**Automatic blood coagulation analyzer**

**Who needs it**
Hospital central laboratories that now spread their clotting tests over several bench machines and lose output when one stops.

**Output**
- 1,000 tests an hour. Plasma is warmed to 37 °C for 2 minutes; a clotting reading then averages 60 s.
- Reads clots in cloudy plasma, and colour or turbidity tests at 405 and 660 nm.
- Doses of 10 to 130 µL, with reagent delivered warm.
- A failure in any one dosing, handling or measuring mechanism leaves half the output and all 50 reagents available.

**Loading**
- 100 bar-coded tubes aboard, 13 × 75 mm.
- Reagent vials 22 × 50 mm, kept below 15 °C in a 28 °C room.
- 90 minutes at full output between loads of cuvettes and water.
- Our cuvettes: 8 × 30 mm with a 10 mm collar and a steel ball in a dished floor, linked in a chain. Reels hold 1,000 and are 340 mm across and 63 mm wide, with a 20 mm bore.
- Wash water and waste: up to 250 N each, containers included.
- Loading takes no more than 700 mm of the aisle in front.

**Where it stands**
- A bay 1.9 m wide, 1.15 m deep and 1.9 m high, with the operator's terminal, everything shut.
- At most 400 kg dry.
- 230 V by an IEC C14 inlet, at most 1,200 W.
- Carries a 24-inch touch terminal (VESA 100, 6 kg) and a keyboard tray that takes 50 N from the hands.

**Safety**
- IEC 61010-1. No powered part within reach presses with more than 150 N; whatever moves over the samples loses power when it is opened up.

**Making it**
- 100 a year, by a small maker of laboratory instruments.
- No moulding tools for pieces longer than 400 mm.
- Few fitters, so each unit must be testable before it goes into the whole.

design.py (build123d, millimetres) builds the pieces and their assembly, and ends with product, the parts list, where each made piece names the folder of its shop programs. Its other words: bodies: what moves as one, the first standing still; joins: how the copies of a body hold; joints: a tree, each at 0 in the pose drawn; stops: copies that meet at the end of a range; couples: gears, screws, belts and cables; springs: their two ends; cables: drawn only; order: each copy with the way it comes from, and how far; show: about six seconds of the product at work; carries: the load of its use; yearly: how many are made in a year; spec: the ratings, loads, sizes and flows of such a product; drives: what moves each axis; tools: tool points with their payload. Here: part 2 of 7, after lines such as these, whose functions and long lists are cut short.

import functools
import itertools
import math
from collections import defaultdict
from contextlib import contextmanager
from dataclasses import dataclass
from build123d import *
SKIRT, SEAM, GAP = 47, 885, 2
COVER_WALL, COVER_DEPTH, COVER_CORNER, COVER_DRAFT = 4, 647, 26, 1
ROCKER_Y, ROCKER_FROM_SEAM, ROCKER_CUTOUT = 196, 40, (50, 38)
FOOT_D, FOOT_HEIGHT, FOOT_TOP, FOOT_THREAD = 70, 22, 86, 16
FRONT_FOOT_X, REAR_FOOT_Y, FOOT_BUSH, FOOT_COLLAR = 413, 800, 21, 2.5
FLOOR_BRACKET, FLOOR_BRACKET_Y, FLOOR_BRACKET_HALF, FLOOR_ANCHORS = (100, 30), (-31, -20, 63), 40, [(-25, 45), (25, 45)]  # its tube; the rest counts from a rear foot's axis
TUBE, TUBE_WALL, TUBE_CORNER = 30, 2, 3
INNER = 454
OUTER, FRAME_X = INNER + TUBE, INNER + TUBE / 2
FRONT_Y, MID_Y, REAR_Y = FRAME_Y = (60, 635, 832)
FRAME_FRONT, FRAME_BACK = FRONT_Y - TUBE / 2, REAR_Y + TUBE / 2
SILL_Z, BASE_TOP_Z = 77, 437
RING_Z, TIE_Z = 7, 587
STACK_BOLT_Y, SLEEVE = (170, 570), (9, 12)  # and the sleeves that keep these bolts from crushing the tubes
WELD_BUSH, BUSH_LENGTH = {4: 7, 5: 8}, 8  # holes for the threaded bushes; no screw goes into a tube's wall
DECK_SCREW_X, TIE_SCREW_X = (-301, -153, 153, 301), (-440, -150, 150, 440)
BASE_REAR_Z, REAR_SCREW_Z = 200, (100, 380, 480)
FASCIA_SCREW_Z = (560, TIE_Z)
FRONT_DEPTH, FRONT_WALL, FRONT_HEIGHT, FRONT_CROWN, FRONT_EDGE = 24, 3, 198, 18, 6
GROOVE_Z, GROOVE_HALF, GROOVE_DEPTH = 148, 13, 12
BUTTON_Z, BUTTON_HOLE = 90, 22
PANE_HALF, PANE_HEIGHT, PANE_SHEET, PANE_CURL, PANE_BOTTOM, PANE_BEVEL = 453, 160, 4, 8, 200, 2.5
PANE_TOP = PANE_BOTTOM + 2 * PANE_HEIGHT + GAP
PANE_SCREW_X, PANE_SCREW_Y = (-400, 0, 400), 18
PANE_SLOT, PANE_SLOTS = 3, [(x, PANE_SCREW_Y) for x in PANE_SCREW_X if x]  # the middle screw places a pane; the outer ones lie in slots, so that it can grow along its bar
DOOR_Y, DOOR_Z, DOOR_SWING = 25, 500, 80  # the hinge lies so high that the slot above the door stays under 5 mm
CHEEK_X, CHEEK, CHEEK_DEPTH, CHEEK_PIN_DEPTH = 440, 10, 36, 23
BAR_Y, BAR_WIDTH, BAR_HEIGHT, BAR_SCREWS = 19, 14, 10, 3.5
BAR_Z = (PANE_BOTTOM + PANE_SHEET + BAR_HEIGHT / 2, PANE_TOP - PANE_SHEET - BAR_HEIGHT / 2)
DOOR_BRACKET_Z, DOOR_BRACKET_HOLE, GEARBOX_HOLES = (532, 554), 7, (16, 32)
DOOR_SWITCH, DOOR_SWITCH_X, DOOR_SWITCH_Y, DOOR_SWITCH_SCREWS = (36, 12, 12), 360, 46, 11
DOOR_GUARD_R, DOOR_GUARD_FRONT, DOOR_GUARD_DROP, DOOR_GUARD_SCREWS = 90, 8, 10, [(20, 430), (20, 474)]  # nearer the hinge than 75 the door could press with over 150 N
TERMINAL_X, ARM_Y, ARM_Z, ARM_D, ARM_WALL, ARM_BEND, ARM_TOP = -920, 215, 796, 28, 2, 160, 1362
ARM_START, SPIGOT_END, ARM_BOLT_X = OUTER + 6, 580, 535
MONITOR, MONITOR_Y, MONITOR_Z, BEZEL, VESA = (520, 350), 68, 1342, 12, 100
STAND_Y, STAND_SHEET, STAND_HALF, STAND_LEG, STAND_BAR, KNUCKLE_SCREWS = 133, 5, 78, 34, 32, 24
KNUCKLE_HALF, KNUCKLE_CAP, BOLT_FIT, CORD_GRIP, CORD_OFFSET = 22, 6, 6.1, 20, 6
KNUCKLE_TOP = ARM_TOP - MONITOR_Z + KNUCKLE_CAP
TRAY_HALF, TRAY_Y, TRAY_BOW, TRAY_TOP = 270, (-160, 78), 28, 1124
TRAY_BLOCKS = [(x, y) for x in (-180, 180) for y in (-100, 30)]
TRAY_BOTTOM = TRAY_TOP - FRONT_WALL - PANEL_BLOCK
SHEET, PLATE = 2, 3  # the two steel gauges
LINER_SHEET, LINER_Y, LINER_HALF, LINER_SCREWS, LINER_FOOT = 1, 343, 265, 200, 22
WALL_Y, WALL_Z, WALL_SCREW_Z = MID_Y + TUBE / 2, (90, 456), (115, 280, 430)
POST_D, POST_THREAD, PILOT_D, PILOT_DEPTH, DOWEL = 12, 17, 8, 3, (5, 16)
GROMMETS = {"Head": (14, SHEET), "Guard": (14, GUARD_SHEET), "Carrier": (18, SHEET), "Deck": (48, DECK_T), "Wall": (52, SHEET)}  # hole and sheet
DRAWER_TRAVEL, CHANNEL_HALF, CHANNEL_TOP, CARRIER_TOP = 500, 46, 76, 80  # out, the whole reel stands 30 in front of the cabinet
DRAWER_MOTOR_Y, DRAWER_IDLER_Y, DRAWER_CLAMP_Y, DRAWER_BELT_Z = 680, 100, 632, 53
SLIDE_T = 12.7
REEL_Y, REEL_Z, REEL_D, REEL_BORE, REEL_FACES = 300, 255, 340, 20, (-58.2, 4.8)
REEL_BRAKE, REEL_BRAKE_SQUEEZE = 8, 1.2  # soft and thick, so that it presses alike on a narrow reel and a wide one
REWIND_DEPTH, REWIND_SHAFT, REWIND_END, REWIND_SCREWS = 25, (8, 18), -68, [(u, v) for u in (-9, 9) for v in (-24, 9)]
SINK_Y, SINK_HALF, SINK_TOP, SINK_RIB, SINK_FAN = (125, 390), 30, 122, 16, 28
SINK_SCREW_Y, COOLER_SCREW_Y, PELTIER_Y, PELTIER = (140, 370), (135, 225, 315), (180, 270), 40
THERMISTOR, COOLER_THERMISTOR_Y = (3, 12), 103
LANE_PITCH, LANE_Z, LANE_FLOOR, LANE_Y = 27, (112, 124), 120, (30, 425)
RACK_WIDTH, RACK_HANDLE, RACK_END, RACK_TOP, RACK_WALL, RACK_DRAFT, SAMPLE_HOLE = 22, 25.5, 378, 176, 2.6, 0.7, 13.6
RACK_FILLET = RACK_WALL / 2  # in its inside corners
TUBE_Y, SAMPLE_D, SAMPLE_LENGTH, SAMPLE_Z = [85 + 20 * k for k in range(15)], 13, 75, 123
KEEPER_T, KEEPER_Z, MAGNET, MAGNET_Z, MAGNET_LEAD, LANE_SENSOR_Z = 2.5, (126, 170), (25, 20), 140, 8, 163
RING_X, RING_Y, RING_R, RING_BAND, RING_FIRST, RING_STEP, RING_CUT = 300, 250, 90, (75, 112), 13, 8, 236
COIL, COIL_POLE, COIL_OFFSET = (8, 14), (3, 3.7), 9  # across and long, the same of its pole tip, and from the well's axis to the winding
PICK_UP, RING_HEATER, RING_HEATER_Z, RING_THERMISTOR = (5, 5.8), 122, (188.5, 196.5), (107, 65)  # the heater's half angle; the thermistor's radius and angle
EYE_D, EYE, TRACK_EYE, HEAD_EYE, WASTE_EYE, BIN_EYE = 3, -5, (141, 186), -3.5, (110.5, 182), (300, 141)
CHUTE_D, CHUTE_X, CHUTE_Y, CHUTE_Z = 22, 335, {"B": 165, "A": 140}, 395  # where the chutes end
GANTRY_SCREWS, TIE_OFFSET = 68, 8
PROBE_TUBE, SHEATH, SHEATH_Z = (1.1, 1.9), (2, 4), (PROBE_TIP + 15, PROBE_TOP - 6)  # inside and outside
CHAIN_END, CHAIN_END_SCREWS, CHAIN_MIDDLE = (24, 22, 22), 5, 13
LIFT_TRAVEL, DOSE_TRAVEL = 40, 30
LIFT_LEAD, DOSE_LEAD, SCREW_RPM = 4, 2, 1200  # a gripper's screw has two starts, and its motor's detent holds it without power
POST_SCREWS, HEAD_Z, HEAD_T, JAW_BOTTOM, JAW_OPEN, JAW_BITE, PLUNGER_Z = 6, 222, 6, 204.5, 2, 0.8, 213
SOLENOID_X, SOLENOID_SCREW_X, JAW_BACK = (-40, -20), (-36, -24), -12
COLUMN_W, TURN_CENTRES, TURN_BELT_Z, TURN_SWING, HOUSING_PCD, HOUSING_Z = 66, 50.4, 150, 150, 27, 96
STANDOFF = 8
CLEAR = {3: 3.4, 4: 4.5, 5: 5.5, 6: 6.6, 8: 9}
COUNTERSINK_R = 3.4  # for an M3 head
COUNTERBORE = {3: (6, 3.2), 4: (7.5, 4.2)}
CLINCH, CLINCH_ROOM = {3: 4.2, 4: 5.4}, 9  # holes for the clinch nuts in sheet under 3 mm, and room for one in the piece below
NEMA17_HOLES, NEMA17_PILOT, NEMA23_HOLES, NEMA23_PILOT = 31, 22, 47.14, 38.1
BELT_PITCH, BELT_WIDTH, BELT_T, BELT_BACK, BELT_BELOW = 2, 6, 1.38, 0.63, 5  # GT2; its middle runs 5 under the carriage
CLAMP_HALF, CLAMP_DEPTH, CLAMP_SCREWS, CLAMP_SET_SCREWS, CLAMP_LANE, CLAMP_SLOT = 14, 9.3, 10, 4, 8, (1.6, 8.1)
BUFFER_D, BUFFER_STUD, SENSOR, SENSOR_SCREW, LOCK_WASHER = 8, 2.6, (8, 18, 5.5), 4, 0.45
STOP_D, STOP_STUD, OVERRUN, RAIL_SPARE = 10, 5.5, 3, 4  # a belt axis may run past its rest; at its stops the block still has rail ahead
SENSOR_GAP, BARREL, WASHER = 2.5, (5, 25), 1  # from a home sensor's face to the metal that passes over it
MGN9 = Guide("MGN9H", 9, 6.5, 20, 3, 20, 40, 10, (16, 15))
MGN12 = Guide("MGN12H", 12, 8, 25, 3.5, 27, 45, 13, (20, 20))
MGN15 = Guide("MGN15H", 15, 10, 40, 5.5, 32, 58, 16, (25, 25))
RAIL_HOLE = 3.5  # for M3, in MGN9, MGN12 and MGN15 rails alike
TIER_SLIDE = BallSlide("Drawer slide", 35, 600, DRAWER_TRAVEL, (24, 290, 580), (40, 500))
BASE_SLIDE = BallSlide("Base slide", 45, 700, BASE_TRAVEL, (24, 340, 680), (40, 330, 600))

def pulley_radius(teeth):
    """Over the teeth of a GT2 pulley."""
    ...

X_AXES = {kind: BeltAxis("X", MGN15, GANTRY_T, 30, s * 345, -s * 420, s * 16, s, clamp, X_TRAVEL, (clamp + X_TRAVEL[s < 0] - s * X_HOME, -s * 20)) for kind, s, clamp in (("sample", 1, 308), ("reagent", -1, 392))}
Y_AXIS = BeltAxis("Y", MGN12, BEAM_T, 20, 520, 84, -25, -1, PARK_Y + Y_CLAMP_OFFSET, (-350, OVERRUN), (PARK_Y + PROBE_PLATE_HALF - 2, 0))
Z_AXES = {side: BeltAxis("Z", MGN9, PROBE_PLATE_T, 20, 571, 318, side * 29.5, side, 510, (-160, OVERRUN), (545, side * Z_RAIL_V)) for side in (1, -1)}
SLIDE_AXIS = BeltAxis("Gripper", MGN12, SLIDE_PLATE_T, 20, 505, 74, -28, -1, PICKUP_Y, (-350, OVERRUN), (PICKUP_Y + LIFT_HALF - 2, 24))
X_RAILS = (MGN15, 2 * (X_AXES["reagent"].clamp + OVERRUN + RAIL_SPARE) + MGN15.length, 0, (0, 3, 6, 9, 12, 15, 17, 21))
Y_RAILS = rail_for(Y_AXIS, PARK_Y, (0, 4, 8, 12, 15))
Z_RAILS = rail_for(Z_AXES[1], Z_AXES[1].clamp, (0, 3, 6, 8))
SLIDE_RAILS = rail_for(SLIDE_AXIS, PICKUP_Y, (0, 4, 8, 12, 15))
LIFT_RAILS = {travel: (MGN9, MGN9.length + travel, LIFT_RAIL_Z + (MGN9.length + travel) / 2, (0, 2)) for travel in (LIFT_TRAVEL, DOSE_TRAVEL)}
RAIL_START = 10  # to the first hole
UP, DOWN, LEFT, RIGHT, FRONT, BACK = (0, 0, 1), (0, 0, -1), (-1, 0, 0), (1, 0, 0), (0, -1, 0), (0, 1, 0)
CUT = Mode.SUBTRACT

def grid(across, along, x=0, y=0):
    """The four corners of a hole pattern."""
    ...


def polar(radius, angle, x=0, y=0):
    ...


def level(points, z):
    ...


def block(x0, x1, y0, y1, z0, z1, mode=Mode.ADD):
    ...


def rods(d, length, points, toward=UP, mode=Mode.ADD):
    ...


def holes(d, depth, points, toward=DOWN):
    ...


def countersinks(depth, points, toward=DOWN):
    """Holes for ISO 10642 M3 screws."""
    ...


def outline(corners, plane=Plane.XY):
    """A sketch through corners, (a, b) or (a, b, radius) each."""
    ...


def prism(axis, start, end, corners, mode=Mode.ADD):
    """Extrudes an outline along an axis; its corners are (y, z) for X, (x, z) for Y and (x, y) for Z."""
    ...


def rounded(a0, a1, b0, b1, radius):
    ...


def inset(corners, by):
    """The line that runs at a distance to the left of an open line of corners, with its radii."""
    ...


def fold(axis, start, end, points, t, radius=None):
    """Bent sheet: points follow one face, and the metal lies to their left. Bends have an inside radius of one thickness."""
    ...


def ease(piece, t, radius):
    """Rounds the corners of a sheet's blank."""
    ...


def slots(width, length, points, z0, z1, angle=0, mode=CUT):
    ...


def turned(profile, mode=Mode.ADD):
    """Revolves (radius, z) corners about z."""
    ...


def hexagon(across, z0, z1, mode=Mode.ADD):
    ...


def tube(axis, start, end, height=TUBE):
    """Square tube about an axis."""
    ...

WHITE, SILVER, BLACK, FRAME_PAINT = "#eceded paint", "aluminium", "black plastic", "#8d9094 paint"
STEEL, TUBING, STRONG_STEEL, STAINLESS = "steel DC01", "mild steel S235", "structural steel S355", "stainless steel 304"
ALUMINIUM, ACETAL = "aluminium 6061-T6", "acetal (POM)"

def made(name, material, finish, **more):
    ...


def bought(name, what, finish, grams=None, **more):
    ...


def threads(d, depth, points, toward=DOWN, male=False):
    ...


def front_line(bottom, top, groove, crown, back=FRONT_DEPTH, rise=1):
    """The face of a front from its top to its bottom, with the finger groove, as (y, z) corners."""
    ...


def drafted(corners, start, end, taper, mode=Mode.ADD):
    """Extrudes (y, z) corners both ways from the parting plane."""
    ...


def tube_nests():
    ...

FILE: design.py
@made("Sample rack", "ABS", WHITE)
def make_sample_rack():
    """A ladder whose windows show the bar codes."""
    half, wall, reach = RACK_WIDTH / 2, RACK_WALL, RACK_HANDLE / 2
    floor, rail, top, bay = SAMPLE_Z + 0.5, SAMPLE_Z + 7, RACK_TOP - wall, (TUBE_Y[1] - TUBE_Y[0] - wall) / 2
    with BuildPart() as windows:
        for low, high in ((floor, rail), (rail + wall, top)):
            drafted(rounded(-bay, bay, low, high, RACK_FILLET), 0, half, -RACK_DRAFT)
    upper, *front, lower = inset(front_line(LANE_FLOOR, FRONT_HEIGHT, GROOVE_Z, FRONT_CROWN, FRONT_DEPTH - FRONT_WALL), FRONT_WALL)
    with BuildPart() as hollows:  # in both sides of the handle
        drafted([(*upper, wall), *front, (*lower, wall)], wall / 2, reach, -RACK_DRAFT)
        fillet([edge for edge in hollows.edges() if abs(edge.center().X) < wall], RACK_FILLET)
    with BuildPart() as rack:
        drafted(front_line(LANE_FLOOR, FRONT_HEIGHT, GROOVE_Z, FRONT_CROWN), 0, reach, RACK_DRAFT)
        drafted(rounded(FRONT_DEPTH - 1, RACK_END, LANE_FLOOR - 1, RACK_TOP, 0), 0, half, RACK_DRAFT)
        prism("Z", LANE_FLOOR, FRONT_HEIGHT, [(-reach, 0), (reach, 0), (reach, FRONT_DEPTH), (half, FRONT_DEPTH), (half, RACK_END + 0.1, 4), (-half, RACK_END + 0.1, 4), (-half, FRONT_DEPTH), (-reach, FRONT_DEPTH)], Mode.INTERSECT)
        add(hollows.part, mode=CUT)
        drafted(rounded(FRONT_DEPTH, TUBE_Y[0] - bay - wall, floor, top, RACK_FILLET), 0, half, -RACK_DRAFT, CUT)
        with Locations(*[(0, y) for y in TUBE_Y]):
            add(windows.part, mode=CUT)
        extrude(tube_nests(), RACK_TOP - SAMPLE_Z, mode=CUT)
    return rack.part


@made("Rack keeper", STEEL, "zinc steel")
def make_rack_keeper():
    """On a rack's rear end, for its lane's magnet and sensor"""
    with BuildPart() as keeper:
        prism("Z", 0, KEEPER_T, rounded(-RACK_WIDTH / 2, RACK_WIDTH / 2, *KEEPER_Z, 2))
    return keeper.part


# ================================================================ Door


def bent_pane():
    with BuildPart() as pane:
        fold("X", -PANE_HALF, PANE_HALF, [(FRONT_DEPTH, PANE_HEIGHT), (0, PANE_HEIGHT), (0, 0), (FRONT_DEPTH, 0)], PANE_SHEET, PANE_CURL)
        countersinks(PANE_SHEET, [(0, PANE_SCREW_Y, PANE_HEIGHT)])
        slots(CLEAR[3], PANE_SLOT, PANE_SLOTS, PANE_HEIGHT - PANE_SHEET, PANE_HEIGHT)
    return pane.part


@made("Pane", "acrylic", "#43200c clear")
def make_pane():
    """A polished bevel runs down each end of its face, and its slots are countersunk."""
    with BuildPart() as pane:
        add(bent_pane())
        mouths = pane.faces().sort_by(Axis.Z)[-1].inner_wires()
        chamfer([edge for mouth in mouths if len(mouth.edges()) > 1 for edge in mouth.edges()], COUNTERSINK_R - CLEAR[3] / 2)
        for s in (-1, 1):
            prism("Z", 0, PANE_HEIGHT, [(s * (PANE_HALF - PANE_BEVEL - 1), -1), (s * (PANE_HALF + 1), -1), (s * (PANE_HALF + 1), PANE_BEVEL + 1)], CUT)
    return pane.part


@made("Door cheek", ALUMINIUM, "#26262a paint")
def make_door_cheek():
    """Closes the panes' ends and carries them; drawn flat, x to the rear and y up."""
    low, high, middle = PANE_BOTTOM + PANE_SHEET, PANE_TOP - PANE_SHEET, (PANE_BOTTOM + PANE_TOP) / 2
    slit, curl = GAP / 2 + PANE_SHEET + 0.3, PANE_CURL + 0.5
    with BuildPart() as cheek:
        prism("Z", 0, CHEEK, [(PANE_SHEET, low, curl), (CHEEK_DEPTH, low, 3), (CHEEK_DEPTH, high, 3), (PANE_SHEET, high, curl), (PANE_SHEET, middle + slit, curl), (FRONT_DEPTH + 4, middle + slit, 3.5), (FRONT_DEPTH + 4, middle - slit, 3.5), (PANE_SHEET, middle - slit, curl)])
        holes(8, CHEEK, [(DOOR_Y, DOOR_Z, CHEEK)])
        holes(4, CHEEK_PIN_DEPTH, [(CHEEK_DEPTH, DOOR_Z, CHEEK / 2)], LEFT)  # across the bore
        holes(CLEAR[3], CHEEK, [(BAR_Y + s * BAR_SCREWS, z, CHEEK) for s in (-1, 1) for z in BAR_Z])
        holes(3, CHEEK, level(DOOR_GUARD_SCREWS, CHEEK))
    return cheek.part


def door_guard(side):
    """On a cheek's outer face; it swings with the door and keeps fingers from the opening's edge near the hinge. Drawn flat, like the cheek."""
    r, top = DOOR_GUARD_R, DOOR_Z - DOOR_GUARD_DROP
    with BuildPart() as guard:
        rods(2 * r, SHEET, [(DOOR_Y, DOOR_Z, 0)])
        block(DOOR_Y - r - 1, DOOR_Y + r + 1, top, DOOR_Z + r + 1, 0, SHEET, CUT)
        block(DOOR_Y - r - 1, DOOR_GUARD_FRONT, DOOR_Z - r - 1, top, 0, SHEET, CUT)
        fillet(guard.edges().filter_by(Axis.Z), 4)
        countersinks(SHEET, level(DOOR_GUARD_SCREWS, SHEET if side > 0 else 0), DOWN if side > 0 else UP)
    return guard.part


@made("Right door guard", "aluminium 5052-H32", "#26262a paint")
def make_right_door_guard():
    return door_guard(1)


@made("Left door guard", "aluminium 5052-H32", "#26262a paint")
def make_left_door_guard():
    return door_guard(-1)


@made("Door bar", ALUMINIUM, "#26262a paint")
def make_door_bar():
    with BuildPart() as bar:
        Box(2 * CHEEK_X, BAR_WIDTH, BAR_HEIGHT)
        holes(3, BAR_HEIGHT, [(x, PANE_SCREW_Y - BAR_Y, BAR_HEIGHT / 2) for x in PANE_SCREW_X])
        for end in (-1, 1):
            holes(3, 10, [(end * CHEEK_X, s * BAR_SCREWS, 0) for s in (-1, 1)], (-end, 0, 0))
        holes(3, 10, [(DOOR_SWITCH_X + s * DOOR_SWITCH_SCREWS, BAR_WIDTH / 2, 0) for s in (-1, 1)], FRONT)  # for the switch's magnet
    return bar.part


def door_bracket(side):
    """Stands in front of a post, behind the side cover"""
    low, high, near = DOOR_BRACKET_Z[0] - 10, DOOR_BRACKET_Z[1] + 8, COVER_WALL + 2
    line = [(side * (OUTER - 4), FRAME_FRONT), (side * INNER, FRAME_FRONT), (side * INNER, near)]
    with BuildPart() as bracket:
        fold("Z", low, high, line[::side], PLATE)
        block(side * INNER, side * (INNER + PLATE), near, FRAME_FRONT - 2 * PLATE, DOOR_Z - 24, low)
        holes(DOOR_BRACKET_HOLE, PLATE, [(side * FRAME_X, FRAME_FRONT, z) for z in DOOR_BRACKET_Z], FRONT)  # wide, to set the door's gaps
        holes(10, PLATE, [(side * INNER, DOOR_Y, DOOR_Z)], (side, 0, 0))
        if side > 0:
            countersinks(PLATE, [(INNER, y, z) for y, z in grid(*GEARBOX_HOLES, DOOR_Y, DOOR_Z)], RIGHT)
    return bracket.part


@made("Door motor bracket", STEEL, "zinc steel")
def make_door_motor_bracket():
    return door_bracket(1)


@made("Door pivot bracket", STEEL, "zinc steel")
def make_door_pivot_bracket():
    return door_bracket(-1)


# ================================================================ Terminal


@made("Monitor arm", STRONG_STEEL, "#c4c7cb paint")
def make_monitor_arm():
    with BuildPart() as arm:
        with BuildLine() as path:
            FilletPolyline((-ARM_START, 0, ARM_Z), (TERMINAL_X, 0, ARM_Z), (TERMINAL_X, 0, ARM_TOP), radius=ARM_BEND)
        with BuildSketch(Plane((-ARM_START, 0, ARM_Z), z_dir=LEFT)):
            Circle(ARM_D / 2)
            Circle(ARM_D / 2 - ARM_WALL, mode=CUT)
        sweep(path=path.line)
        holes(BOLT_FIT, ARM_D, [(-ARM_BOLT_X, -ARM_D / 2, ARM_Z), (TERMINAL_X, -ARM_D / 2, MONITOR_Z)], BACK)
    return arm.part


@made("Arm spigot", STRONG_STEEL, FRAME_PAINT)
def make_arm_spigot():
    """Welded into the frame; the arm slides over it and the terminal's cable runs through it"""
    long, r, bore = SPIGOT_END - INNER, ARM_D / 2 - ARM_WALL - 0.2, 9
    with BuildPart() as spigot:
        turned([(bore, 4), (CORD_GRIP / 2 + 1, 4), (CORD_GRIP / 2 + 1, 0), (ARM_D / 2, 0), (ARM_D / 2, ARM_START - INNER), (r, ARM_START - INNER), (r, long - 1), (r - 1, long), (bore, long)])
        holes(BOLT_FIT, ARM_D, [(0, -ARM_D / 2, ARM_BOLT_X - INNER)], BACK)
    return spigot.part


@made("Monitor knuckle", ALUMINIUM, "#26262a paint")
def make_monitor_knuckle():
    """Caps the arm and carries the stand"""
    front, half = STAND_Y + STAND_SHEET - ARM_Y, KNUCKLE_HALF
    with BuildPart() as knuckle:
        prism("Z", -half, KNUCKLE_TOP, [(-half, front, 2), (half, front, 2), (half, half, 12), (-half, half, 12)])
        holes(ARM_D + 0.2, half + ARM_TOP - MONITOR_Z, [(0, 0, -half)], UP)
        holes(CORD_GRIP, KNUCKLE_CAP, [(0, 0, KNUCKLE_TOP)])
        holes(CLEAR[6], half, [(0, half, 0)], FRONT)
        holes(6, 30, [(0, 0, 0)], FRONT)
        holes(5, 17, [(x, front, z) for x, z in grid(KNUCKLE_SCREWS, KNUCKLE_SCREWS)], BACK)
    return knuckle.part


@made("Monitor stand", STRONG_STEEL, "#17171a paint")
def make_monitor_stand():
    bottom, inner, top = TRAY_BOTTOM - STAND_SHEET, STAND_HALF - STAND_LEG, MONITOR_Z + VESA / 2 + 14
    (_, near), (reach, far), bar = TRAY_BLOCKS[0], TRAY_BLOCKS[-1], STAND_BAR / 2
    with BuildPart() as stand:
        fold("X", -STAND_HALF, STAND_HALF, [(near - bar, bottom), (STAND_Y + STAND_SHEET, bottom), (STAND_Y + STAND_SHEET, top)], STAND_SHEET, 8)
        ease(stand, STAND_SHEET, 8)
        for y in (near, far):  # two bars under the tray
            prism("Z", bottom, TRAY_BOTTOM, rounded(-reach - bar, reach + bar, y - bar, y + bar, 8))
        prism("Z", bottom, TRAY_BOTTOM, rounded(-inner, inner, near + bar, far - bar, 6), CUT)
        for s in (-1, 1):
            prism("Y", STAND_Y, STAND_Y + STAND_SHEET, [(s * STAND_HALF, TRAY_TOP + 12), (s * (STAND_HALF + 16), TRAY_TOP + 26, 6), (s * (STAND_HALF + 16), MONITOR_Z, 6), (s * STAND_HALF, MONITOR_Z + 16)])
        prism("Y", STAND_Y - 2 * STAND_SHEET, STAND_Y + STAND_SHEET, [(-inner, bottom), (inner, bottom), (inner, TRAY_TOP + 20, 6), (-inner, TRAY_TOP + 20, 6)], CUT)
        prism("Z", bottom, TRAY_BOTTOM, [(-inner, 90, 6), (inner, 90, 6), (inner, STAND_Y), (-inner, STAND_Y)], CUT)
        holes(CLEAR[4], STAND_SHEET, [(x, STAND_Y, z) for x, z in grid(VESA, VESA, 0, MONITOR_Z)], BACK)  # VESA 100
        holes(CLEAR[5], STAND_SHEET, [(x, STAND_Y, z) for x, z in grid(KNUCKLE_SCREWS, KNUCKLE_SCREWS, 0, MONITOR_Z)], BACK)
        holes(CLEAR[4], STAND_SHEET, level(TRAY_BLOCKS, TRAY_BOTTOM))
    return stand.part


@functools.cache
def tray_form(wall, beyond=0):
    """The body that the keyboard tray's outer face (wall 0) or inner face bounds; z is 0 on its top."""
    half, (front, back), deep = TRAY_HALF - wall, (TRAY_Y[0] + wall, TRAY_Y[1] - wall), TRAY_TOP - TRAY_BOTTOM - 0.5

    def plan(z):
        grow = (-z - deep) / 20  # draft
        with BuildSketch(Plane.XY.offset(z)) as sketch:
            with BuildLine():
                bow = ThreePointArc((-half - grow, front - grow), (0, front - TRAY_BOW - grow), (half + grow, front - grow))
                Polyline(bow @ 1, (half + grow, back + grow), (-half - grow, back + grow), bow @ 0)
            make_face()
            fillet(sketch.vertices(), 20 - wall + grow)
        return sketch.sketch

    with BuildPart() as form:
        loft([plan(-deep - beyond), plan(-wall)], ruled=True)
        fillet(form.edges().group_by(Axis.Z)[-1], 6 - wall)
    return form.part


@made("Keyboard tray", "ABS", "#dcdddf paint")
def make_keyboard_tray():
    with BuildPart() as tray:
        add(tray_form(0))
        add(tray_form(FRONT_WALL, 5), mode=CUT)
    return tray.part


MONITOR_BACK, TERMINAL = STAND_Y - MONITOR_Y, "24 inch all-in-one touch terminal 24 V 65 W"


@bought("Monitor", TERMINAL, "#dcdddf plastic", 5200, threads=threads(4, 10, [(x, MONITOR_BACK, z) for x, z in grid(VESA, VESA)], FRONT))
def make_monitor():
    a, b, edge = MONITOR[0] / 2, MONITOR[1] / 2, 14
    with BuildPart() as monitor:
        prism("Y", 0, edge, rounded(-a, a, -b, b, 4))
        loft([outline(rounded(-a * k, a * k, -b * k, b * k, 20), Plane.XZ.offset(-y)) for k, y in ((0.9, edge), (0.5, MONITOR_BACK - 5))], ruled=True)
        rods(14, 6, [(x, MONITOR_BACK, z) for x, z in grid(VESA, VESA)], FRONT)
        block(BEZEL - a, a - BEZEL, 0, 3, BEZEL - b, b - BEZEL, CUT)
        holes(4, 10, [(x, MONITOR_BACK, z) for x, z in grid(VESA, VESA)], FRONT)
    return monitor.part


@bought("Screen", TERMINAL, "#3b3d40 plastic", 600)
def make_screen():
    with BuildPart() as screen:
        block(BEZEL - MONITOR[0] / 2, MONITOR[0] / 2 - BEZEL, 1, 3, BEZEL - MONITOR[1] / 2, MONITOR[1] / 2 - BEZEL)
    return screen.part


@bought("Keyboard", "wireless keyboard", "#e8e9ea plastic", 420)
def make_keyboard():
    key = 19
    with BuildPart() as keyboard:
        prism("Z", 0, 7, rounded(-180, 180, -65, 65, 8))
        with Locations(*[((k - 8.5) * key, (row - 2.5) * key, 8) for row in range(6) for k in range(18) if row or not 4 <= k < 10]):
            Box(key - 3, key - 3, 4)
        block(-5 * key + 1.5, key - 1.5, -3 * key + 1.5, -2 * key - 1.5, 6, 10)
    return keyboard.part


@bought("Mouse", "wireless mouse", "#f2f2f2 plastic", 80)
def make_mouse():
    with BuildPart() as mouse:
        loft([outline(rounded(-30 * k, 30 * k, -54 * k, 54 * k, 26 * k), Plane.XY.offset(z)) for z, k in ((0, 0.96), (7, 1), (15, 0.88), (21, 0.55))])
    return mouse.part


# ================================================================ Buttons, switches, feet

BUTTON = "22 mm push button with green ring light 24 V"


@bought("Button", BUTTON, "#5fb873 plastic", 16, threads=threads(BUTTON_HOLE, 14, [(0, 0, 0)], male=True))
def make_button():
    with BuildPart() as button:
        turned([(0, -26), (8, -26), (8, -14), (BUTTON_HOLE / 2, -14), (BUTTON_HOLE / 2, 0), (12.5, 0), (12.5, 1), (11.5, 2), (8, 2), (8, -2), (0, -2)])
    return button.part


@bought("Button cap", BUTTON, "#f0f0f0 plastic", 1.5)
def make_button_cap():
    with BuildPart() as cap:
        turned([(0, -2), (8, -2), (8, 2, 0.8), (0, 2.6)])
    return cap.part


@bought("Button nut", "panel nut M22x1", "brass", 5, threads=threads(BUTTON_HOLE, 3, [(0, 0, 0)], UP))
def make_button_nut():
    with BuildPart() as nut:
        hexagon(25, 0, 3)
        holes(BUTTON_HOLE, 3, [(0, 0, 3)])
    return nut.part


ROCKER = "lit two-pole rocker switch 250 V 16 A"


@bought("Rocker switch", ROCKER, BLACK, 45)
def make_rocker_switch():
    a, b = ROCKER_CUTOUT[0] / 2 - 0.2, ROCKER_CUTOUT[1] / 2 - 0.2
    with BuildPart() as switch:
        prism("Z", -28, 0, rounded(-a, a, -b, b, 3.2))
        prism("Z", 0, 4, rounded(-a - 4, a + 4, -b - 4, b + 4, 4))
        block(-19, 19, -13, 13, 1, 4, CUT)
        for s in (-1, 1):  # sprung catches
            prism("Y", -5, 5, [(s * a, -COVER_WALL - 0.1), (s * (a + 0.8), -COVER_WALL - 0.1), (s * a, -12)])
            block(s * (a - 1.2), s * (a - 3), -6, 6, -22, -1, CUT)
    return switch.part


@bought("Rocker", ROCKER, "#1f9a48 plastic", 5)
def make_rocker():
    with BuildPart() as rocker:
        prism("Y", -13, 13, [(-19, 1), (19, 1), (19, 4.5), (0, 5), (-19, 8)])
    return rocker.part


@bought("Foot", "levelling foot M16 with rubber pad, 70 across", "#1d1d1f plastic", 330, threads=threads(FOOT_THREAD, 50, [(0, 0, FOOT_TOP)], male=True))
def make_foot():
    r = FOOT_D / 2
    with BuildPart() as foot:
        turned([(0, 0), (r, 0, 2), (r, FOOT_HEIGHT - 5, 3), (14, FOOT_HEIGHT), (FOOT_THREAD / 2, FOOT_HEIGHT), (FOOT_THREAD / 2, FOOT_TOP), (0, FOOT_TOP)])
    return foot.part


@bought("Foot bush", "weld-in threaded bush M16 with collar", "steel", 38, material=TUBING, threads=threads(FOOT_THREAD, TUBE + FOOT_COLLAR, [(0, 0, TUBE)]))
def make_foot_bush():
    r = FOOT_BUSH / 2 - 0.05
    with BuildPart() as bush:
        turned([(FOOT_THREAD / 2, -FOOT_COLLAR), (12, -FOOT_COLLAR), (12, 0), (r, 0), (r, TUBE), (FOOT_THREAD / 2, TUBE)])
    return bush.part


@made("Floor bracket", TUBING, "zinc steel")
def make_floor_bracket():
    """Sawn from rectangular tube, whose front side is cut away. Two M8 anchors, which aren't drawn, hold it to the laboratory's floor;
    a rear foot slides in from the front and stands on it, with 2 mm of play under its lip."""
    (long, high), (front, lip, back), half = FLOOR_BRACKET, FLOOR_BRACKET_Y, FLOOR_BRACKET_HALF
    with BuildPart() as bracket:
        prism("X", -half, half, rounded(back - long, back, 0, high, 2 * PLATE))
        prism("X", -half, half, rounded(back - long + PLATE, back - PLATE, PLATE, high - PLATE, PLATE), CUT)
        block(-half, half, back - long, front, 0, high, CUT)
        block(-half, half, front, lip, high / 2, high, CUT)
        ease(bracket, PLATE, 4)
        slots(FOOT_THREAD + 2, 40, [(0, -20)], high - PLATE, high, 90)  # open to the front
        holes(CLEAR[8], PLATE, level(FLOOR_ANCHORS, PLATE))
        holes(20, PLATE, level(FLOOR_ANCHORS, high))  # for the key
    return bracket.part


# ================================================================ Frames

HALF_TUBE = TUBE / 2
POST_Z, BASE_POST_Z = (RING_Z + HALF_TUBE, TIE_Z - HALF_TUBE), (SILL_Z + HALF_TUBE, BASE_TOP_Z - HALF_TUBE)


SIDE_RAIL_SCREW_Y = (FRONT_Y, LINER_Y - LINER_SCREWS, LINER_Y + LINER_SCREWS)


@made("Side rail", TUBING, FRAME_PAINT)
def make_side_rail():
    """A right one; a left one is turned over."""
    with BuildPart() as rail:
        tube("Y", FRAME_FRONT, FRAME_BACK)
        holes(SLEEVE[1] + 0.1, TUBE, [(0, y, HALF_TUBE) for y in STACK_BOLT_Y])
        holes(CHUTE_D + 1, TUBE, [(0, RING_Y, HALF_TUBE)])
        holes(WELD_BUSH[4], TUBE_WALL, [(-HALF_TUBE, y, 0) for y in SIDE_RAIL_SCREW_Y], RIGHT)
    return rail.part


@made("Crush sleeve", TUBING, FRAME_PAINT)
def make_crush_sleeve():
    """Its welds are dressed flush."""
    return make_ring(*SLEEVE, TUBE)


@made("Sill", TUBING, FRAME_PAINT)
def make_sill():
    with BuildPart() as rail:
        tube("Y", FRAME_FRONT, FRAME_BACK)
        holes(FOOT_BUSH, TUBE, [(0, REAR_FOOT_Y, -HALF_TUBE)], UP)
    return rail.part


def cross_rail(feet=False):
    with BuildPart() as rail:
        tube("X", -INNER, INNER)
        holes(WELD_BUSH[5], TUBE_WALL, [(x, 0, HALF_TUBE) for x in DECK_SCREW_X])
        if feet:
            holes(FOOT_BUSH, TUBE, [(s * FRONT_FOOT_X, 0, -HALF_TUBE) for s in (-1, 1)], UP)
    return rail.part


@made("Cross rail", TUBING, FRAME_PAINT)
def make_cross_rail():
    return cross_rail()


@made("Foot rail", TUBING, FRAME_PAINT)
def make_foot_rail():
    return cross_rail(feet=True)


@made("Gantry tie", TUBING, FRAME_PAINT)
def make_gantry_tie():
    with BuildPart() as rail:
        tube("X", -INNER, INNER)
        holes(WELD_BUSH[4], TUBE_WALL, [(x, -HALF_TUBE, TIE_OFFSET) for x in TIE_SCREW_X], BACK)
    return rail.part


@made("Base post", TUBING, FRAME_PAINT)
def make_base_post():
    with BuildPart() as post:
        tube("Z", *BASE_POST_Z)
        holes(WELD_BUSH[4], TUBE_WALL, [(0, HALF_TUBE, BASE_REAR_Z)], FRONT)
    return post.part


@made("Front post", TUBING, FRAME_PAINT)
def make_front_post():
    with BuildPart() as post:
        tube("Z", *POST_Z)
        holes(WELD_BUSH[4], TUBE, [(HALF_TUBE, 0, FASCIA_SCREW_Z[0])], LEFT)
        holes(WELD_BUSH[4], TUBE_WALL, [(0, -HALF_TUBE, z) for z in DOOR_BRACKET_Z], BACK)
    return post.part


@made("Middle post", TUBING, FRAME_PAINT)
def make_middle_post():
    with BuildPart() as post:
        tube("Z", *POST_Z)
        holes(WELD_BUSH[4], TUBE_WALL, [(0, HALF_TUBE, z) for z in WALL_SCREW_Z], FRONT)
    return post.part


@made("Rear post", TUBING, FRAME_PAINT)
def make_rear_post():
    with BuildPart() as post:
        tube("Z", *POST_Z)
        holes(WELD_BUSH[4], TUBE_WALL, [(0, HALF_TUBE, z) for z in REAR_SCREW_Z], FRONT)
    return post.part


@made("Arm bearer", TUBING, FRAME_PAINT)
def make_arm_bearer():
    with BuildPart() as rail:
        tube("Y", FRONT_Y + HALF_TUBE, MID_Y - HALF_TUBE, 2 * TUBE)
        holes(ARM_D + 0.2, TUBE, [(HALF_TUBE, ARM_Y, 0)], LEFT)
    return rail.part


# ================================================================ Standard and bought parts

SCREWS = {"Cap": ("ISO4762", {3: (5.5, 3, 2.5), 4: (7, 4, 3), 5: (8.5, 5, 4), 6: (10, 6, 5), 8: (13, 8, 6)}), "Button": ("ISO7380", {3: (5.7, 1.65, 2), 4: (7.6, 2.2, 2.5), 5: (9.5, 2.75, 3)}), "Countersunk": ("ISO10642", {3: (6.72, 1.86, 2)}), "Set": ("ISO4026", {3: (3, 0, 1.5), 4: (4, 0, 2), 5: (5, 0, 2.5)})}


def make_screw(kind, d, length):
    head, high, key = SCREWS[kind][1][d]
    r, tip = d / 2, 0.12 * d
    crown = {"Cap": [(r, 0), (head / 2, 0), (head / 2, 0.9 * high), (0.45 * head, high), (0, high)], "Button": [(r, 0), (head / 2, 0), (head / 2, 0.15 * high), (0.38 * head, 0.65 * high), (0.22 * head, high), (0, high)], "Countersunk": [(r, -high), (head / 2, 0), (0, 0)], "Set": [(r, 0), (0, 0)]}[kind]
    top = crown[-1][1]
    with BuildPart() as screw:
        turned([(0, -length), (r - tip, -length), (r, tip - length), *crown])
        hexagon(key, top - (0.55 * high or 0.5 * d), top, CUT)
    return screw.part


def make_nut(d, across, high):
    with BuildPart() as nut:
        hexagon(across, 0, high)
        holes(d, high, [(0, 0, high)])
    return nut.part


bought("Nut M4", "ISO4032 M4", "zinc steel")(lambda: make_nut(4, 7, 3.2))
bought("Nut M8", "ISO4032 M8", "zinc steel")(lambda: make_nut(8, 13, 6.8))
bought("Weld nut M8", "weld nut DIN 929 M8", "steel", 6, material=TUBING, threads=threads(8, 6.5, [(0, 0, 0)], UP))(lambda: make_nut(8, 14, 6.5))
bought("Lock nut M16", "ISO4035 M16", "blackened steel")(lambda: make_nut(16, 24, 8))


def make_ring(inside, outside, high, z=0):
    with BuildPart() as ring:
        turned([(inside / 2, z), (outside / 2, z), (outside / 2, z + high), (inside / 2, z + high)])
    return ring.part


@bought("Lock nut M6", "ISO7040 M6", "zinc steel")
def make_lock_nut():
    with BuildPart() as nut:
        hexagon(10, 0, 5.2)
        turned([(0, 5.2), (4.7, 5.2), (4.7, 6.3), (4, 7), (0, 7)])
        holes(6, 7, [(0, 0, 7)])
    return nut.part


def make_clinch_nut(d, body, high):
    with BuildPart() as nut:
        turned([(d / 2, -0.9), (CLINCH[d] / 2, -0.9), (CLINCH[d] / 2, 0), (body / 2, 0), (body / 2, high), (d / 2, high)])
    return nut.part

for d, body, high in ((3, 6.3, 1.5), (4, 7.9, 2)):
    bought(f"Clinch nut M{d}", f"CLINCH M{d}", "zinc steel")(functools.partial(make_clinch_nut, d, body, high))
for d, hole in WELD_BUSH.items():
    bought(f"Weld bush M{d}", f"weld-in threaded bush M{d}", "steel", material=TUBING, threads=threads(d, BUSH_LENGTH, [(0, 0, 0)]))(functools.partial(make_ring, d, hole - 0.1, BUSH_LENGTH, -BUSH_LENGTH))
bought("Lock washer", f"ribbed lock washer 3.2 x 5.5 x {LOCK_WASHER}", "blackened steel", 0.05)(lambda: make_ring(3.2, 5.5, LOCK_WASHER))
bought("Standoff", f"STANDOFF M3x{STANDOFF}", "zinc steel")(lambda: make_ring(3, 4.2, STANDOFF))
bought("Bearing inner ring", "BEARING 6801", "steel")(lambda: make_ring(12, 14.9, 5))
bought("Bearing outer ring", "BEARING 6801", "steel")(lambda: make_ring(15.1, 21, 5))
bought("Board spacer", f"nylon spacer 3.2 x 6 x {STANDOFF}", "white plastic", 0.2)(lambda: make_ring(3.2, 6, STANDOFF))
bought("Pick-up coil", f"bead sensor: transmit and receive coil, potted, {PICK_UP[0]} x {PICK_UP[1]}", "copper", 0.6)(lambda: make_ring(1, *PICK_UP))
bought("Probe heater", "sleeve heater 24 V 8 W in a stainless sheath, heated over its lower 160 mm, with thermistor and thermal fuse", "stainless steel", 12, material="stainless steel 316")(lambda: make_ring(*SHEATH, SHEATH_Z[1] - SHEATH_Z[0]))
bought("Washer M4", "large washer 4.3 x 12 x 1", "zinc steel", 0.8)(lambda: make_ring(4.3, 12, WASHER))
bought("Reel brake", f"soft felt washer {REEL_BORE} x 32 x {REEL_BRAKE}, 0.18 g/cm3", "grey felt", 0.7, material="felt")(lambda: make_ring(REEL_BORE, 32, REEL_BRAKE))
SENSOR_RISE = {guide: round(guide.height - SENSOR[2] - SENSOR_GAP) for guide in (MGN9, MGN12, MGN15)}
for high in SENSOR_RISE.values():
    bought(f"Sensor spacer {high}", f"aluminium spacer 3.2 x 7 x {high}", SILVER, 0.08 * high)(functools.partial(make_ring, 3.2, 7, high))


@bought("Coil", f"bead drive electromagnet 12 V 0.4 W, potted {COIL[0]} x {COIL[0]} x {COIL[1]}, on a {COIL_POLE[0]} mm soft iron core with pole tip", "copper", 4)
def make_coil():
    """The tip points along -z. Its 140 ampere-turns pull the ball with 9% of its weight in the dish's middle, and with 44% at the near wall."""
    half = COIL[0] / 2
    with BuildPart() as coil:
        prism("Z", 0, COIL[1], rounded(-half, half, -half, half, 1.5))
        rods(*COIL_POLE, [(0, 0, 0)], DOWN)
    return coil.part


@bought("Circlip", "circlip DIN 471 12 x 1", "blackened steel", 0.5, flexible=True)
def make_circlip():
    lugs = [(7.3, s * 2.4, 0) for s in (-1, 1)]
    with BuildPart() as clip:
        rods(14.8, 1, [(0, 0, 0)])
        rods(3.6, 1, lugs)
        holes(1.7, 1, lugs, UP)
        holes(11.5, 1, [(0, 0, 0)], UP)
        block(0, 10, -0.7, 0.7, 0, 1, CUT)
    return clip.part


@bought("Tapping screw", "TAPPING 3.5x13", "zinc steel")
def make_tapping_screw():
    with BuildPart() as screw:
        turned([(0, -13), (0.35, -13), (1.75, -10.2), (1.75, 0), (3.3, 0), (3.3, 1.7), (2.25, 2.9), (0, 2.9)])
    return screw.part


def make_pin(d, long):
    r, lead_in = d / 2, d / 8
    with BuildPart() as pin:
        turned([(0, 0), (0.9 * r, 0), (r, lead_in), (r, long - lead_in), (0.9 * r, long), (0, long)])
    return pin.part


bought("Door pin", "ISO2338 8x20", "steel")(lambda: make_pin(8, 20))
bought("Dowel", f"ISO2338 {DOWEL[0]}x{DOWEL[1]}", "steel")(lambda: make_pin(*DOWEL))


@bought("Door bush", "flanged polymer bush 8 x 10 x 5", "#d9c98a plastic", 0.4)
def make_door_bush():
    with BuildPart() as bush:
        turned([(4.04, -1.5), (7.5, -1.5), (7.5, 0), (5, 0), (5, 4), (4.04, 4)])
    return bush.part


def make_o_ring(bore, cord=1.5):
    with BuildPart() as seal:
        Torus((bore + cord) / 2, cord / 2)
    return seal.part


bought("Piston seal", "ORING 4x1.5", "black rubber", material="rubber FKM")(lambda: make_o_ring(4))
bought("Valve seal", "ORING 6x1.5", "black rubber", material="rubber FKM")(lambda: make_o_ring(6))


def make_grommet(d, t, cords=()):
    """Its flange lies on z = 0 and its barb behind the sheet. With cords, it is solid but for a tight hole for each."""
    r, behind = d / 2, -t - 0.1
    bore = [(0, 1.5), (0, behind - 2.4)] if cords else [(r - 1.2, 1.5, 0.8), (r - 1.2, behind - 2.4)]
    with BuildPart() as grommet:
        turned([(r - 0.5, behind - 2.4), (r + 0.4, behind), (r - 0.05, behind), (r - 0.05, 0), (r + 1.5, 0), (r + 1.5, 1.5), *bore])
        for x in cords:
            holes(5, t + 4, [(x, 0, 1.5)])
    return grommet.part


for name, (d, t) in GROMMETS.items():
    bought(f"{name} grommet", f"snap-in cable grommet {d} x {t}, PVC", "black rubber", d * t / 60)(functools.partial(make_grommet, d, t))
for name, t in (("Liner", LINER_SHEET), ("Knuckle", KNUCKLE_CAP)):
    bought(f"{name} cord grip", f"snap-in split strain relief grommet {CORD_GRIP} x {t} for two cables, PVC", "black rubber", 2)(functools.partial(make_grommet, CORD_GRIP, t, (-CORD_OFFSET, CORD_OFFSET)))


def rail_holes(rails, every=False):
    """Along a rail, from the origin of its plate."""
    guide, length, middle, used = rails
    return [middle - length / 2 + RAIL_START + k * guide.pitch for k in (range(int((length - 15) // guide.pitch) + 1) if every else used)]


def make_rail(rails):
    guide, length, middle, _ = rails
    half, high = guide.rail / 2, guide.rail_height
    side = [(half, 0), (half, high - 3.2), (half - 0.7, high - 2.4), (half, high - 1.6), (half, high)]
    with BuildPart() as rail:
        prism("X", middle - length / 2, middle + length / 2, side + [(-y, z) for y, z in side[::-1]])
        for d, depth in ((RAIL_HOLE, high), (COUNTERBORE[3][0], high - guide.seat)):
            holes(d, depth, [(x, 0, high) for x in rail_holes(rails, True)])
    return rail.part


def make_guide_block(guide):
    half, low = guide.length / 2, guide.height / 4 - 0.5
    with BuildPart() as carriage:
        block(5 - half, half - 5, -guide.width / 2, guide.width / 2, low, guide.height)
        block(-half, half, 0.3 - guide.width / 2, guide.width / 2 - 0.3, low, guide.height - 0.4)  # end caps and wipers
        block(-half, half, -guide.rail / 2 - 0.05, guide.rail / 2 + 0.05, 0, guide.rail_height + 0.05, CUT)
        holes(3, 4.5, level(grid(*guide.holes), guide.height))
    return carriage.part


RAILS = {"X rail": X_RAILS, "Y rail": Y_RAILS, "Z rail": Z_RAILS, "Gripper rail": SLIDE_RAILS, "Lift rail": LIFT_RAILS[LIFT_TRAVEL], "Pump rail": LIFT_RAILS[DOSE_TRAVEL]}
for name, rails in RAILS.items():
    bought(name, f"{rails[0].name} linear guide", "stainless steel", round(rails[0].rail * rails[0].rail_height * rails[1] * 0.007))(functools.partial(make_rail, rails))
for guide, grams in ((MGN9, 26), (MGN12, 54), (MGN15, 92)):
    bought(f"{guide.name} block", f"{guide.name} linear guide", "stainless steel", grams, threads=threads(3, 4.5, level(grid(*guide.holes), guide.height)))(functools.partial(make_guide_block, guide))

SLIDE_WEB, SLIDE_BOSS, SLIDE_SHORT = 1.2, 4, 40


def make_slide_outer(slide):
    """x runs from the fixed face to the moving one, y from the front. The middle member and the balls aren't drawn"""
    half, end = slide.height / 2, slide.length - SLIDE_SHORT
    with BuildPart() as member:
        block(0, 9.5, 0, slide.length, -half, half)
        block(SLIDE_WEB, 9.5, 0, slide.length, SLIDE_WEB - half, half - SLIDE_WEB, CUT)
        for y in (end, end - slide.travel - 9):  # its stops
            block(0, 6, y, y + 3, -5, 5)
        rods(10, SLIDE_BOSS, [(0, y, 0) for y in slide.fixed_screws], RIGHT)
        holes(4, SLIDE_BOSS, [(0, y, 0) for y in slide.fixed_screws], RIGHT)
        holes(9, SLIDE_WEB, [(0, y, 0) for y in slide.moving_screws], RIGHT)
    return member.part


def make_slide_inner(slide):
    half, end = slide.height / 2 - SLIDE_WEB - 0.1, slide.length - SLIDE_SHORT
    with BuildPart() as member:
        block(4.5, SLIDE_T, 0, end, -half, half)
        block(4.5, SLIDE_T - SLIDE_WEB, 0, end, SLIDE_WEB - half, half - SLIDE_WEB, CUT)
        block(4.5, SLIDE_T, end - 6, end, -5, 5)
        rods(10, SLIDE_BOSS, [(SLIDE_T, y, 0) for y in slide.moving_screws], LEFT)
        holes(CLEAR[4], SLIDE_BOSS, [(SLIDE_T, y, 0) for y in slide.moving_screws], LEFT)
    return member.part


for slide in (TIER_SLIDE, BASE_SLIDE):
    what, grams = f"telescopic ball slide {slide.height} x {slide.length}, travel {slide.travel}", round(slide.height * slide.length * 0.014)
    bought(f"{slide.name} outer", what, "zinc steel", grams, threads=threads(4, SLIDE_BOSS, [(0, y, 0) for y in slide.fixed_screws], RIGHT))(functools.partial(make_slide_outer, slide))
    bought(f"{slide.name} inner", what, "zinc steel", round(0.85 * grams))(functools.partial(make_slide_inner, slide))

MOTOR_BORE, FLANGE_57 = 28, 5


def make_motor(size, length, shaft, encoder=0):
    """A stepper's case: its face on z = 0, its plug on the -y side."""
    half, big = size / 2, size > 50

    def square(cut):
        return [polar(math.hypot(half, half - cut), 90 * k + s * math.degrees(math.atan2(half - cut, half))) for k in range(4) for s in (-1, 1)]

    with BuildPart() as motor:
        prism("Z", -length, 0, square(16 if big else 6))
        prism("Z", -FLANGE_57 if big else -8, 0, square(3))
        rods(NEMA23_PILOT if big else NEMA17_PILOT, 1.6 if big else 2, [(0, 0, 0)])
        if encoder:
            rods(size - 6, encoder, [(0, 0, -length)], DOWN)
        else:
            prism("Z", -length, 8 - length, square(16 if big else 3))
        block(-8, 8, -half, 2 - half, 2 - length, 7 - length, CUT)
        holes(shaft + 0.1, MOTOR_BORE + 2, [(0, 0, 2)])
        if big:
            holes(5, FLANGE_57, level(grid(NEMA23_HOLES, NEMA23_HOLES), 0))
        else:
            holes(3, 4.5, level(grid(NEMA17_HOLES, NEMA17_HOLES), 0))
    return motor.part


def make_motor_shaft(d, length, flat=True):
    with BuildPart() as shaft:
        turned([(0, 0.1 - MOTOR_BORE), (d / 2, 0.1 - MOTOR_BORE), (d / 2, length - 0.4), (d / 2 - 0.4, length), (0, length)])
        if flat:
            block(d / 2 - 0.5, d, -d, d, 3, length, CUT)
    return shaft.part


LEAD_SCREWS = {lead: f"NEMA 17 stepper 24 V 1.3 A 0.28 N m with lead screw Tr8x{lead} and nut" for lead in (DOSE_LEAD, LIFT_LEAD)}
SCREW_DRIVES = {DOSE_TRAVEL: ("Screw motor", "Lead nut", DOSE_LEAD), LIFT_TRAVEL: ("Lift motor", "Lift nut", LIFT_LEAD)}
MOTORS = {  # size, length, shaft, shaft length, encoder, grams, name
    "Motor 42": (42, 40, 5, 24, 0, 270, "NEMA 17 stepper 24 V 1.5 A 0.42 N m"),
    "Encoder motor 42": (42, 40, 5, 24, 12, 300, "NEMA 17 stepper 24 V 1.5 A 0.42 N m with 1000-line encoder"),
    "Encoder motor 57": (57, 56, 6.35, 21, 16, 750, "NEMA 23 stepper 24 V 2 A 1.1 N m with 1000-line encoder"),
    **{name: (42, 34, 8, 110, 0, 220, LEAD_SCREWS[lead]) for name, _, lead in SCREW_DRIVES.values()},
}
for name, (size, length, shaft, reach, encoder, grams, what) in MOTORS.items():
    tapped = {"threads": threads(3, 4.5, level(grid(NEMA17_HOLES, NEMA17_HOLES), 0))} if size < 50 else {}
    bought(name, what, "#2b2c2f paint", grams, **tapped)(functools.partial(make_motor, size, length, shaft, encoder))
    bought(f"{name} shaft", what, "stainless steel", round(shaft**2 * (reach + MOTOR_BORE) * 0.006))(functools.partial(make_motor_shaft, shaft, reach, what not in LEAD_SCREWS.values()))

NUT_SCREWS, NUT_FLANGE = [(0, -8), (0, 8)], 3.5


def make_lead_nut():
    with BuildPart() as nut:
        turned([(4.05, -5), (5.1, -5), (5.1, -NUT_FLANGE), (10.9, -NUT_FLANGE), (10.9, 0), (5.1, 0), (5.1, 10), (4.05, 10)])
        holes(3, NUT_FLANGE, level(NUT_SCREWS, 0))
    return nut.part


for _, name, per_turn in SCREW_DRIVES.values():
    bought(name, LEAD_SCREWS[per_turn], "brass", 13, threads=threads(3, NUT_FLANGE, level(NUT_SCREWS, 0)))(make_lead_nut)


GEARMOTOR = "DC motor 24 V 0.8 A with self-locking worm gear, 6 N m at 3.5 rpm, slip clutch 7 N m, potentiometer on its cross-drilled shaft"


@bought("Door gearmotor", GEARMOTOR, "zinc steel", 420, threads=threads(3, 6, level(grid(*GEARBOX_HOLES), 0)))
def make_door_gearmotor():
    with BuildPart() as motor:
        prism("Z", -34, 0, rounded(-19, 19, -44, 20, 5))
        rods(31, 57, [(0, -44, -17)], FRONT)
        holes(8.1, MOTOR_BORE, [(0, 0, 0)])
        holes(3, 6, level(grid(*GEARBOX_HOLES), 0))
    return motor.part


@bought("Door gearmotor shaft", GEARMOTOR, "steel", 16)
def make_door_gearmotor_shaft():
    long = INNER + PLATE - CHEEK_X
    with BuildPart() as shaft:
        add(make_motor_shaft(8, long, flat=False))
        holes(4.1, 8, [(4, 0, long - CHEEK / 2)], LEFT)
    return shaft.part


REWINDER = "DC motor 24 V 0.25 A with self-locking worm gear, 0.5 N m at 30 rpm, 8 mm shaft with a flat"


@bought("Reel gearmotor", REWINDER, "#26262a paint", 160, threads=threads(3, 6, level(REWIND_SCREWS, 0)))
def make_reel_gearmotor():
    with BuildPart() as motor:
        prism("Z", -REWIND_DEPTH, 0, rounded(-16, 16, -31, 15, 3))
        rods(24, -REWIND_END - 31, [(0, REWIND_END, -REWIND_DEPTH / 2)], BACK)
        holes(REWIND_SHAFT[0] + 0.1, REWIND_DEPTH - 3, [(0, 0, 0)])
        holes(3, 6, level(REWIND_SCREWS, 0))
    return motor.part


@bought("Reel gearmotor shaft", REWINDER, "steel", 15)
def make_reel_gearmotor_shaft():
    with BuildPart() as shaft:
        add(make_motor_shaft(*REWIND_SHAFT))
        holes(2 * REWIND_SHAFT[0], MOTOR_BORE, [(0, 0, 3.1 - REWIND_DEPTH)])
    return shaft.part


PULLEY_HUB, PULLEY_SET = 12, 8  # from the middle of the teeth to the hub's end, and to its set screw
PULLEYS = {"Pulley 20": (20, 5, 16, 6), "Pulley 30": (30, 6.35, 16, 10), "Pulley 60": (60, 12, 25, 30)}  # teeth, bore, hub, grams


def make_pulley(teeth, bore, hub):
    r, half = pulley_radius(teeth), BELT_WIDTH / 2 + 0.5
    tooth = [(r, -0.22), (r, 0.22), (r - 0.75, 0.36), (r - 0.75, 0.64)]
    with BuildPart() as pulley:
        prism("Z", -half, half, [polar(radius, (k + share) * 360 / teeth) for k in range(teeth) for radius, share in tooth])
        rods(2 * r + 4, 1, [(0, 0, half), (0, 0, -half - 1)])
        rods(hub, PULLEY_HUB - half - 1, [(0, 0, -PULLEY_HUB)])
        holes(bore, 20, [(0, 0, half + 1)])
        holes(3, hub, [(0, 0, -PULLEY_SET)], RIGHT)
    return pulley.part


def make_idler(teeth):
    r, half = pulley_radius(teeth), BELT_WIDTH / 2 + 0.4
    with BuildPart() as idler:
        turned([(4.05, -4.3), (r + 2.5, -4.3), (r + 2.5, -half), (r, -half), (r, half), (r + 2.5, half), (r + 2.5, 4.3), (4.05, 4.3)])
    return idler.part


for name, (teeth, bore, hub, grams) in PULLEYS.items():
    bought(name, f"GT2 pulley, {teeth} teeth, bore {bore}", SILVER, grams, threads=threads(3, (hub - bore) / 2, [(bore / 2, 0, -PULLEY_SET)], RIGHT))(functools.partial(make_pulley, teeth, bore, hub))
for teeth in (20, 30):
    what = f"GT2 idler on ball bearings, size {teeth}"
    bought(f"Idler {teeth}", what, SILVER, teeth**2 / 100)(functools.partial(make_idler, teeth))
    bought(f"Idler {teeth} axle", what, "steel", 2.7, threads=threads(4, CLAMP_DEPTH, [(0, 0, -BELT_BELOW)], UP))(lambda: make_ring(4, 8, CLAMP_DEPTH, -BELT_BELOW))


def make_belt(teeth, centres):
    """Cut from the roll; its ends meet in the clamp. Its pulleys stand at x = 0 and x = centres. The clamped run, at -y, is drawn over its teeth, the rest as its back"""
    r = pulley_radius(teeth)
    with BuildPart() as belt:
        slots(2 * (r + BELT_T), centres, [(centres / 2, 0)], -BELT_WIDTH / 2, BELT_WIDTH / 2, mode=Mode.ADD)
        slots(2 * (r + BELT_T - BELT_BACK), centres, [(centres / 2, 0)], -BELT_WIDTH / 2, BELT_WIDTH / 2)
        block(-1, centres + 1, -r - 1, -r, -BELT_WIDTH / 2, BELT_WIDTH / 2)
    return belt.part


BELTS = {"Drawer": (20, DRAWER_MOTOR_Y - DRAWER_IDLER_Y), **{a.name: (a.teeth, abs(a.motor - a.idler)) for a in (X_AXES["sample"], Y_AXIS, Z_AXES[1], SLIDE_AXIS)}}
for name, (teeth, centres) in BELTS.items():
    long = 2 * centres + teeth * BELT_PITCH
    bought(f"{name} belt", f"open-ended GT2 timing belt 6 x {long}", "black rubber", round(long * 0.008, 1), material="rubber CR")(functools.partial(make_belt, teeth, centres))


@bought("Turn belt", "GT2 timing belt 6 x 184", "black rubber", 1.6, material="rubber CR")
def make_turn_belt():
    big, small = pulley_radius(60), pulley_radius(20)
    lean = math.degrees(math.acos((big - small) / TURN_CENTRES))
    with BuildPart() as belt:
        with BuildSketch():
            for more, mode in ((BELT_T, Mode.ADD), (0, CUT)):
                with BuildLine():
                    a = ThreePointArc(*[polar(big + more, angle) for angle in (lean, 180, -lean)])
                    b = ThreePointArc(*[polar(small + more, angle, TURN_CENTRES) for angle in (-lean, 0, lean)])
                    Line(a @ 1, b @ 0)
                    Line(b @ 1, a @ 0)
                make_face(mode=mode)
        extrude(amount=BELT_WIDTH / 2, both=True)
    return belt.part


def make_buffer(across, high, stud, long):
    with BuildPart() as buffer:
        turned([(0, -long), (stud / 2, -long), (stud / 2, 0), (across / 2, 0), (across / 2, high), (0, high)])
    return buffer.part


bought("Buffer 9", f"stop pin {BUFFER_D} x 9: urethane sleeve on a 6 mm steel core with foot and stud M3", BLACK, 2.5, threads=threads(3, BUFFER_STUD, [(0, 0, 0)], male=True))(lambda: make_buffer(BUFFER_D, 9, 3, BUFFER_STUD))
for high in (9, 12):
    what = f"stop pin {STOP_D} x {high}: urethane sleeve on a 6 mm steel core with foot and stud M4"
    bought(f"Stop pin {high}", what, BLACK, 4, threads=threads(4, STOP_STUD, [(0, 0, 0)], male=True))(functools.partial(make_buffer, STOP_D, high, 4, STOP_STUD))


@bought("Home sensor", "inductive proximity sensor 24 V, flat, senses 4 mm above its top face on all metals", "#e0a020 plastic", 2)
def make_home_sensor():
    with BuildPart() as sensor:
        prism("Z", 0, SENSOR[2], rounded(-SENSOR[0] / 2, SENSOR[0] / 2, -SENSOR[1] / 2, SENSOR[1] / 2, 1))
        holes(CLEAR[3], SENSOR[2], [(0, SENSOR_SCREW, SENSOR[2])])
    return sensor.part


def make_optical_sensor(face):
    """It has the home sensor's case, with a window in one face."""
    with BuildPart() as sensor:
        add(make_home_sensor())
        holes(EYE_D, 0.5, [(0, EYE, face)], DOWN if face else UP)
    return sensor.part


bought("Cuvette sensor", "reflective optical sensor 24 V for clear plastics, flat, sees 2 to 25 mm from its mounting face", BLACK, 2)(lambda: make_optical_sensor(0))
bought("Bin sensor", "time-of-flight distance sensor 24 V, flat, switches at a set 30 to 500 mm from its top face", BLACK, 2)(lambda: make_optical_sensor(SENSOR[2]))


@bought("Barrel sensor", "inductive proximity sensor M5, 24 V, 1.5 mm on all metals", "stainless steel", 3, threads=threads(*BARREL, [(0, 0, 0)], male=True))
def make_barrel_sensor():
    """Its face is z = 0."""
    with BuildPart() as sensor:
        rods(*BARREL, [(0, 0, 0)], DOWN)
    return sensor.part


def make_door_switch():
    long, wide, high = DOOR_SWITCH
    with BuildPart() as switch:
        prism("Z", 0, high, rounded(-long / 2, long / 2, -wide / 2, wide / 2, 2))
        holes(CLEAR[3], high, [(s * DOOR_SWITCH_SCREWS, 0, high) for s in (-1, 1)])
    return switch.part


bought("Door switch", "coded magnetic safety switch, two reed contacts 24 V 0.4 A", "#c0281e plastic", 12)(make_door_switch)
bought("Door magnet", "coded magnet for a safety switch", BLACK, 12)(make_door_switch)


@bought("Rack magnet", f"holding electromagnet {MAGNET[0]} x {MAGNET[1]}, 24 V 4 W, 60 N", "zinc steel", 60, threads=threads(4, 9, [(0, 0, 0)], UP))
def make_rack_magnet():
    with BuildPart() as magnet:
        rods(*MAGNET, [(0, 0, 0)])
        holes(4, 9, [(0, 0, 0)], UP)
    return magnet.part


@bought("Thermistor", f"NTC thermistor 10 k in a sleeve {THERMISTOR[0]} x {THERMISTOR[1]}", "stainless steel", 0.4)
def make_thermistor():
    with BuildPart() as thermistor:
        rods(*THERMISTOR, [(0, 0, 0)])
    return thermistor.part


@bought("Chain end", "drag chain 18 x 18, radius 25: end link with strain relief", BLACK, 8)
def make_chain_end():
    """The chain leaves along x; the links between its two ends are among the cables"""
    a, b, high = CHAIN_END[0] / 2, CHAIN_END[1] / 2, CHAIN_END[2]
    with BuildPart() as end:
        block(-a, a, -b, b, 0, high)
        block(-a, a, 2 - b, b - 2, PLATE, high, CUT)
        holes(CLEAR[3], PLATE, [(s * CHAIN_END_SCREWS, 0, PLATE) for s in (-1, 1)])
    return end.part


SOLENOID, ARMATURE = "pull solenoid 24 V 12 W at 15% duty, 8 mm armature, 2 mm stroke", (8, 9)
ARMATURE_X = SOLENOID_X[1] - 2


@bought("Solenoid", SOLENOID, "zinc steel", 42, threads=threads(3, 4.6, [(x, 0, HEAD_Z) for x in SOLENOID_SCREW_X]))
def make_solenoid():
    with BuildPart() as solenoid:
        block(*SOLENOID_X, -10, 10, 2 * PLUNGER_Z - HEAD_Z, HEAD_Z)
        holes(4.1, 19, [(SOLENOID_X[1], 0, PLUNGER_Z)], LEFT)
        holes(ARMATURE[0] + 0.1, ARMATURE[1] + JAW_OPEN, [(ARMATURE_X, 0, PLUNGER_Z)], LEFT)
        holes(3, 4.6, [(x, 0, HEAD_Z) for x in SOLENOID_SCREW_X])
    return solenoid.part


@bought("Plunger", SOLENOID, "steel", 5, threads=threads(3, 6, [(JAW_BACK, 0, PLUNGER_Z)], RIGHT, True))
def make_plunger():
    with BuildPart() as plunger:
        rods(4, 24, [(JAW_BACK, 0, PLUNGER_Z)], LEFT)
        rods(*ARMATURE, [(ARMATURE_X, 0, PLUNGER_Z)], LEFT)
        rods(3, 6, [(JAW_BACK, 0, PLUNGER_Z)], RIGHT)
    return plunger.part


SINK_FAN_Z = (CARRIER_TOP + SINK_TOP) / 2
SINK_FEET = [(s * SINK_RIB, y, CARRIER_TOP) for s in (-1, 1) for y in SINK_SCREW_Y]
SINK_HEAD = [(0, y, SINK_TOP) for y in COOLER_SCREW_Y]
SINK_END = [(x, SINK_Y[1], z) for x, z in grid(2 * SINK_RIB, 2 * SINK_RIB, 0, SINK_FAN_Z)]
